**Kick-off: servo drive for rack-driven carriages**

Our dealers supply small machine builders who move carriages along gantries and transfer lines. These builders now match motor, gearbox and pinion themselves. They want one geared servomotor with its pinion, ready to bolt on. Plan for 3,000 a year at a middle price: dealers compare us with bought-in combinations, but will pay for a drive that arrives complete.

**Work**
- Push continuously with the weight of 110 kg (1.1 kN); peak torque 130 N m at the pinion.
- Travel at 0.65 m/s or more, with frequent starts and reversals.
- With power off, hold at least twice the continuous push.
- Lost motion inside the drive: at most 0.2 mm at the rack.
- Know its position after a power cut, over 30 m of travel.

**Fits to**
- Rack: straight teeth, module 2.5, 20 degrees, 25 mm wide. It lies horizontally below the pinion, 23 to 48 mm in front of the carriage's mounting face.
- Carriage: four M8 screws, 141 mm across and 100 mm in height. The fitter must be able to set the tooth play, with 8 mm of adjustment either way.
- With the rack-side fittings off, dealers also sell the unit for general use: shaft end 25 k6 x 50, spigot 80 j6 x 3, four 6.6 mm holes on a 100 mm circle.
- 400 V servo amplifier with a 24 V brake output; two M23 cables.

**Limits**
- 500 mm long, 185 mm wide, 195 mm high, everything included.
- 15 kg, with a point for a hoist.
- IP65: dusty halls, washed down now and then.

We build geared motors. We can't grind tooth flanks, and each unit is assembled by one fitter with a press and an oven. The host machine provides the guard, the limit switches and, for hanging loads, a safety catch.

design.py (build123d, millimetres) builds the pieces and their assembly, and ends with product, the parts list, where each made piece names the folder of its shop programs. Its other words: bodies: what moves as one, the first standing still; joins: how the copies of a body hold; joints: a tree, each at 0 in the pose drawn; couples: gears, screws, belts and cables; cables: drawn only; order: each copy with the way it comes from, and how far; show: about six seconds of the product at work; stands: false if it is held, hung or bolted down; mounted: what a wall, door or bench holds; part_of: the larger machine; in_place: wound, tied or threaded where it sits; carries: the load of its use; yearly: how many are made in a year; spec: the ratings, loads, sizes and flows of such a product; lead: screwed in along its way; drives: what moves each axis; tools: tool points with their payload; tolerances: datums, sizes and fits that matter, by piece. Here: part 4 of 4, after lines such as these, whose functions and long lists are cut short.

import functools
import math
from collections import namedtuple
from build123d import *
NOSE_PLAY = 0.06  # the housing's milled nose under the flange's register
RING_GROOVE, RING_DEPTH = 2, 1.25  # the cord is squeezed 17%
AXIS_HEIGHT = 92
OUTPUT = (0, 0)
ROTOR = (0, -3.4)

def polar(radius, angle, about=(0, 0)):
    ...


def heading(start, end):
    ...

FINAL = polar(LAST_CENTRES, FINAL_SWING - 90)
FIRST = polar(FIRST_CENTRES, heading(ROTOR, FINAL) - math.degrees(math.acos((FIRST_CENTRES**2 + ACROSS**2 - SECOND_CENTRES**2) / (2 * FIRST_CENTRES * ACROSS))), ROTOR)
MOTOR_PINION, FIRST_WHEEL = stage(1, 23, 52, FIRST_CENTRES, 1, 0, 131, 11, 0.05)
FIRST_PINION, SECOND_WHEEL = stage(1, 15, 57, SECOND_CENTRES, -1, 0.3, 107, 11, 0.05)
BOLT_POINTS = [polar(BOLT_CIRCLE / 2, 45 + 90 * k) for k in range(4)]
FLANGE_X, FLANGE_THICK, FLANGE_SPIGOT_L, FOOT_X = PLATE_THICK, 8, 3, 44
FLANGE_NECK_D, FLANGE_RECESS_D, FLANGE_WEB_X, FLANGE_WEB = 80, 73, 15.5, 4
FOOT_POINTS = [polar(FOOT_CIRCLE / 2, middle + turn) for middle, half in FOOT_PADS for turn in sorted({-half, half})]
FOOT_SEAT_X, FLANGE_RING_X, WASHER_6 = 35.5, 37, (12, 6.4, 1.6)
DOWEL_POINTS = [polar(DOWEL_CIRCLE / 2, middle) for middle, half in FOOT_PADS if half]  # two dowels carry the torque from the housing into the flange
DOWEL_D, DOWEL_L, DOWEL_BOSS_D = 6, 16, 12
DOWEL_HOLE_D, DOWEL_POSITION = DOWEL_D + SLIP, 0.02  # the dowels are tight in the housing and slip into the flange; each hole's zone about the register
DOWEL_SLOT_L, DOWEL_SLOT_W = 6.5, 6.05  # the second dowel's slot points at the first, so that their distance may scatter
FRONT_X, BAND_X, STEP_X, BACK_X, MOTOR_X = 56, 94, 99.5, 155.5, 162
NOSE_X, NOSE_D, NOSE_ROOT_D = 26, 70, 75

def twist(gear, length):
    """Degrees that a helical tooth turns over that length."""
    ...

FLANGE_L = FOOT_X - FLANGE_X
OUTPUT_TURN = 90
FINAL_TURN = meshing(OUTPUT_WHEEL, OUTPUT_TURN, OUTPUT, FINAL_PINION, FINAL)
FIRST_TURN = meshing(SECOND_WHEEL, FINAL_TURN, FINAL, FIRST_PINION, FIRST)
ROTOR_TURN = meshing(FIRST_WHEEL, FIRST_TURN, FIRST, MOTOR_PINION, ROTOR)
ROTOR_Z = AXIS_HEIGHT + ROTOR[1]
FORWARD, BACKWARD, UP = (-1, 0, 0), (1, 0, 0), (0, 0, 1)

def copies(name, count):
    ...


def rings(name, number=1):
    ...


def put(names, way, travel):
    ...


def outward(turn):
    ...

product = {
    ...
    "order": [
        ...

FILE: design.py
        {"group": "motor", "steps": [
            {"put": ["Motor housing-1"]}, put("@stator", BACKWARD, 150), put("Stator pin-1", UP, 10), put("@front shield", FORWARD, 15), put(copies("Front tie screw", 4), FORWARD, 50),
            put("@rotor", BACKWARD, 225), put(copies("Rear tie screw", 4), BACKWARD, 50),
            # The pinion goes on warm, while the shaft's rear end is still bare and stands on an anvil.
            put("Motor pinion key-1", outward(ROTOR_TURN), 15), put("Motor pinion-1", FORWARD, 20), put("Rotor circlip-1", FORWARD, 10),
            put("Earth terminal-1", BACKWARD, 35), put("Earth washer-1", BACKWARD, 35), put("Earth screw-1", BACKWARD, 40),
            put(copies("Connector flange", 2), UP, 10), put(copies("Connector screw", 8), UP, 25), put(["Power connector-1", "Signal connector-1"], UP, 15), put([*copies("Stator plug", 2), "Brake plug-1"], BACKWARD, 35),
            put(["Encoder body-1", "Encoder shaft-1"], BACKWARD, 30), put("Encoder screw-1", BACKWARD, 30), put(copies("Arm screw", 2), BACKWARD, 45), put("Encoder plug-1", UP, 6),
            put("@rear cover", BACKWARD, 25), put(copies("Rear cover screw", 4), BACKWARD, 35), put(["Nameplate-1", "Warning label-1"], UP, 10)]},
        {"group": "first shaft", "steps": [
            {"put": ["First pinion shaft-1"]}, put(rings("First rear bearing"), BACKWARD, 15), put("First wheel key-1", outward(FIRST_TURN), 15)]},
        {"group": "final shaft", "steps": [
            {"put": ["Final pinion shaft-1"]}, put("Support ring-1", FORWARD, 20), put(rings("Final bearing"), FORWARD, 20), put("Support ring-2", BACKWARD, 45), put(rings("Final bearing", 2), BACKWARD, 45),
            put("Final spacer-1", BACKWARD, 30), put("Second wheel key-1", outward(FINAL_TURN), 15)]},
        {"group": "output shaft", "steps": [
            {"put": ["Output shaft-1"]}, put(rings("Nose bearing"), BACKWARD, 80), put("Output spacer-1", BACKWARD, 65), put("Output wheel key-1", outward(OUTPUT_TURN), 15)]},
        # No oil reaches the nose: its bearing is shielded and greased for life, and the seal is packed with grease between and behind its lips; the grease is no piece
        {"group": "flange", "steps": [{"put": ["Output flange-1"]}, put("Output seal-1", FORWARD, 20), put("Flange O-ring-1", BACKWARD, 15)]},
        {"group": "pinion", "steps": [{"put": ["Pinion hub-1"]}, put("Rack pinion key-1", outward(OUTPUT_TURN + 180), 15), put("Rack pinion-1", FORWARD, 30)]},
        {"put": ["Gear housing-1"]}, put("Core plug-1", BACKWARD, 10),
        # Each wheel goes in at 160 C, in a fork that holds it from above, and its shaft and key are pressed through it to the shoulder.
        # A fork, or a sleeve through the motor's bore, backs the inner ring that the shaft then enters, so no force passes balls or rollers.
        put(rings("First front bearing"), BACKWARD, 70),
        {"put": ["First wheel-1"], "path": [[-3, 0, 0], [0, 0, 120]]},
        put("@first shaft", BACKWARD, 70), put("First shim-1", BACKWARD, 15), put("First circlip-1", BACKWARD, 15), put("First cap-1", BACKWARD, 10),
        {"put": ["Second wheel-1"], "path": [[5, 0, 0], [0, *polar(2.4, heading(FIRST, FINAL))], [0, 1.5, 0], [0, 0, 130]],
         "lead": 360 / twist(SECOND_WHEEL, 1), "at": [SECOND_WHEEL.x, FINAL[0], AXIS_HEIGHT + FINAL[1]]},
        put("@final shaft", FORWARD, 90), {"put": ["Second wheel circlip-1"], "path": [[4, 0, 0], [0, 0, 110]]},
        put("Final shim-1", FORWARD, 20), put("Final circlip-1", FORWARD, 20), put("Final cap-1", FORWARD, 15),
        put(rings("Middle bearing"), FORWARD, 80), put("Thrust washer-1", FORWARD, 80),  # grease holds the washer until the shaft is through it
        {"put": ["Output wheel-1"], "path": [[0, *polar(4, heading(FINAL, OUTPUT))], [0, 0, 90]]},
        put("@output shaft", FORWARD, 85), {"put": ["Output circlip-1"], "path": [[6, 0, 0], [0, 1, 0.6], [60, 0, 0]]}, put("Nose shim-1", FORWARD, 75), put("Nose circlip-1", FORWARD, 75),
        put(copies("Flange dowel", 2), FORWARD, 20), put("@flange", FORWARD, 85), *[put(copies(name, len(FOOT_POINTS)), FORWARD, 50) for name in ("Flange washer", "Flange screw")],
        {**put("@motor", BACKWARD, 40), "lead": 360 / twist(MOTOR_PINION, 1), "at": [MOTOR_X, ROTOR[0], ROTOR_Z]},
        put("Lifting lug-1", UP, 30), put(copies("Motor screw", 4), BACKWARD, 22),
        put("Cover gasket-1", UP, 20), put("Gear cover-1", UP, 20), put(copies("Cover bolt", 8), UP, 25),
        put("Plug ring-1", BACKWARD, 10), put("Oil plug-1", BACKWARD, 15), put("Plug ring-2", FORWARD, 10), put("Oil plug-2", FORWARD, 15),
        # 0.28 litre of ISO VG 220 oil goes in here, up to the level plug; the oil is no piece
        put(copies("Plug ring", 5)[2:], (0, 1, 0), 10), put(["Oil plug-3", "Oil plug-4", "Breather-1"], (0, 1, 0), 15),
        put("Mounting plate-1", FORWARD, 55), put("Lifting lug-2", UP, 30),
        # The plate's holes are tapped and bare in front, so its bolts go in behind the flange and take an open-ended torque spanner.
        *[{"put": [bolt], "path": [[16.5, 0, 0], [0, y, z]]} for bolt, (y, z) in zip(copies("Plate bolt", 2), BOLT_POINTS[2:])],
        *[{"put": [bolt], "path": [[20.5, 0, 0], [0, y, z]]} for bolt, (y, z) in zip(copies("Lug bolt", 2), BOLT_POINTS[:2])],
        put("Shaft end key-1", outward(OUTPUT_TURN), 15), put("@pinion", FORWARD, 60), put("End disc-1", FORWARD, 15), put("End screw-1", FORWARD, 35),
    ],
    "show": [{"move": {"output": 360}, "seconds": 2}, {"move": {"output": 450}, "seconds": 1}, {"move": {"output": -180}, "seconds": 2}, {"move": {"output": 0}, "seconds": 1}],
    "carries": [{"on": ["Rack pinion-1"], "newtons": 2600, "way": [0, 1, 0]}],
    # The dowels' holes and slot are placed from the foot and the register, so that any flange goes onto any housing.
    "tolerances": {
        "Gear housing": {"datums": [[FOOT_X, 0, (NOSE_D + NOSE_ROOT_D) / 4], [FLANGE_RING_X, 0, (NOSE_D - NOSE_PLAY) / 2]],
                         "features": [{"at": [FOOT_X + DOWEL_L / 4, *point], "size": "H7", "position": DOWEL_POSITION} for point in DOWEL_POINTS]},
        "Output flange": {"datums": [[0, (NOSE_D + FLANGE_NECK_D) / 4, FLANGE_L], [0, NOSE_D / 2, FLANGE_L - RING_GROOVE]],
                          "features": [{"at": [*DOWEL_POINTS[0], FLANGE_L - DOWEL_L / 4], "size": "H7", "position": DOWEL_POSITION},
                                       {"at": [DOWEL_POINTS[1][0] - DOWEL_SLOT_L / 2, 0, FLANGE_L - DOWEL_L / 4], "size": "H9", "position": 2 * DOWEL_POSITION}]},
    },
    "stands": False,
    "mounted": ["Mounting plate-1"],
    "part_of": "gantry axis",
    "spec": {
        "grams": 13000,
        "volts": 400, "ip": 65,
        "mates": [["Output flange-1", "PCD 100"]],
        "loads": [{"joint": "output", "newton_metres": 130}],
    },
}
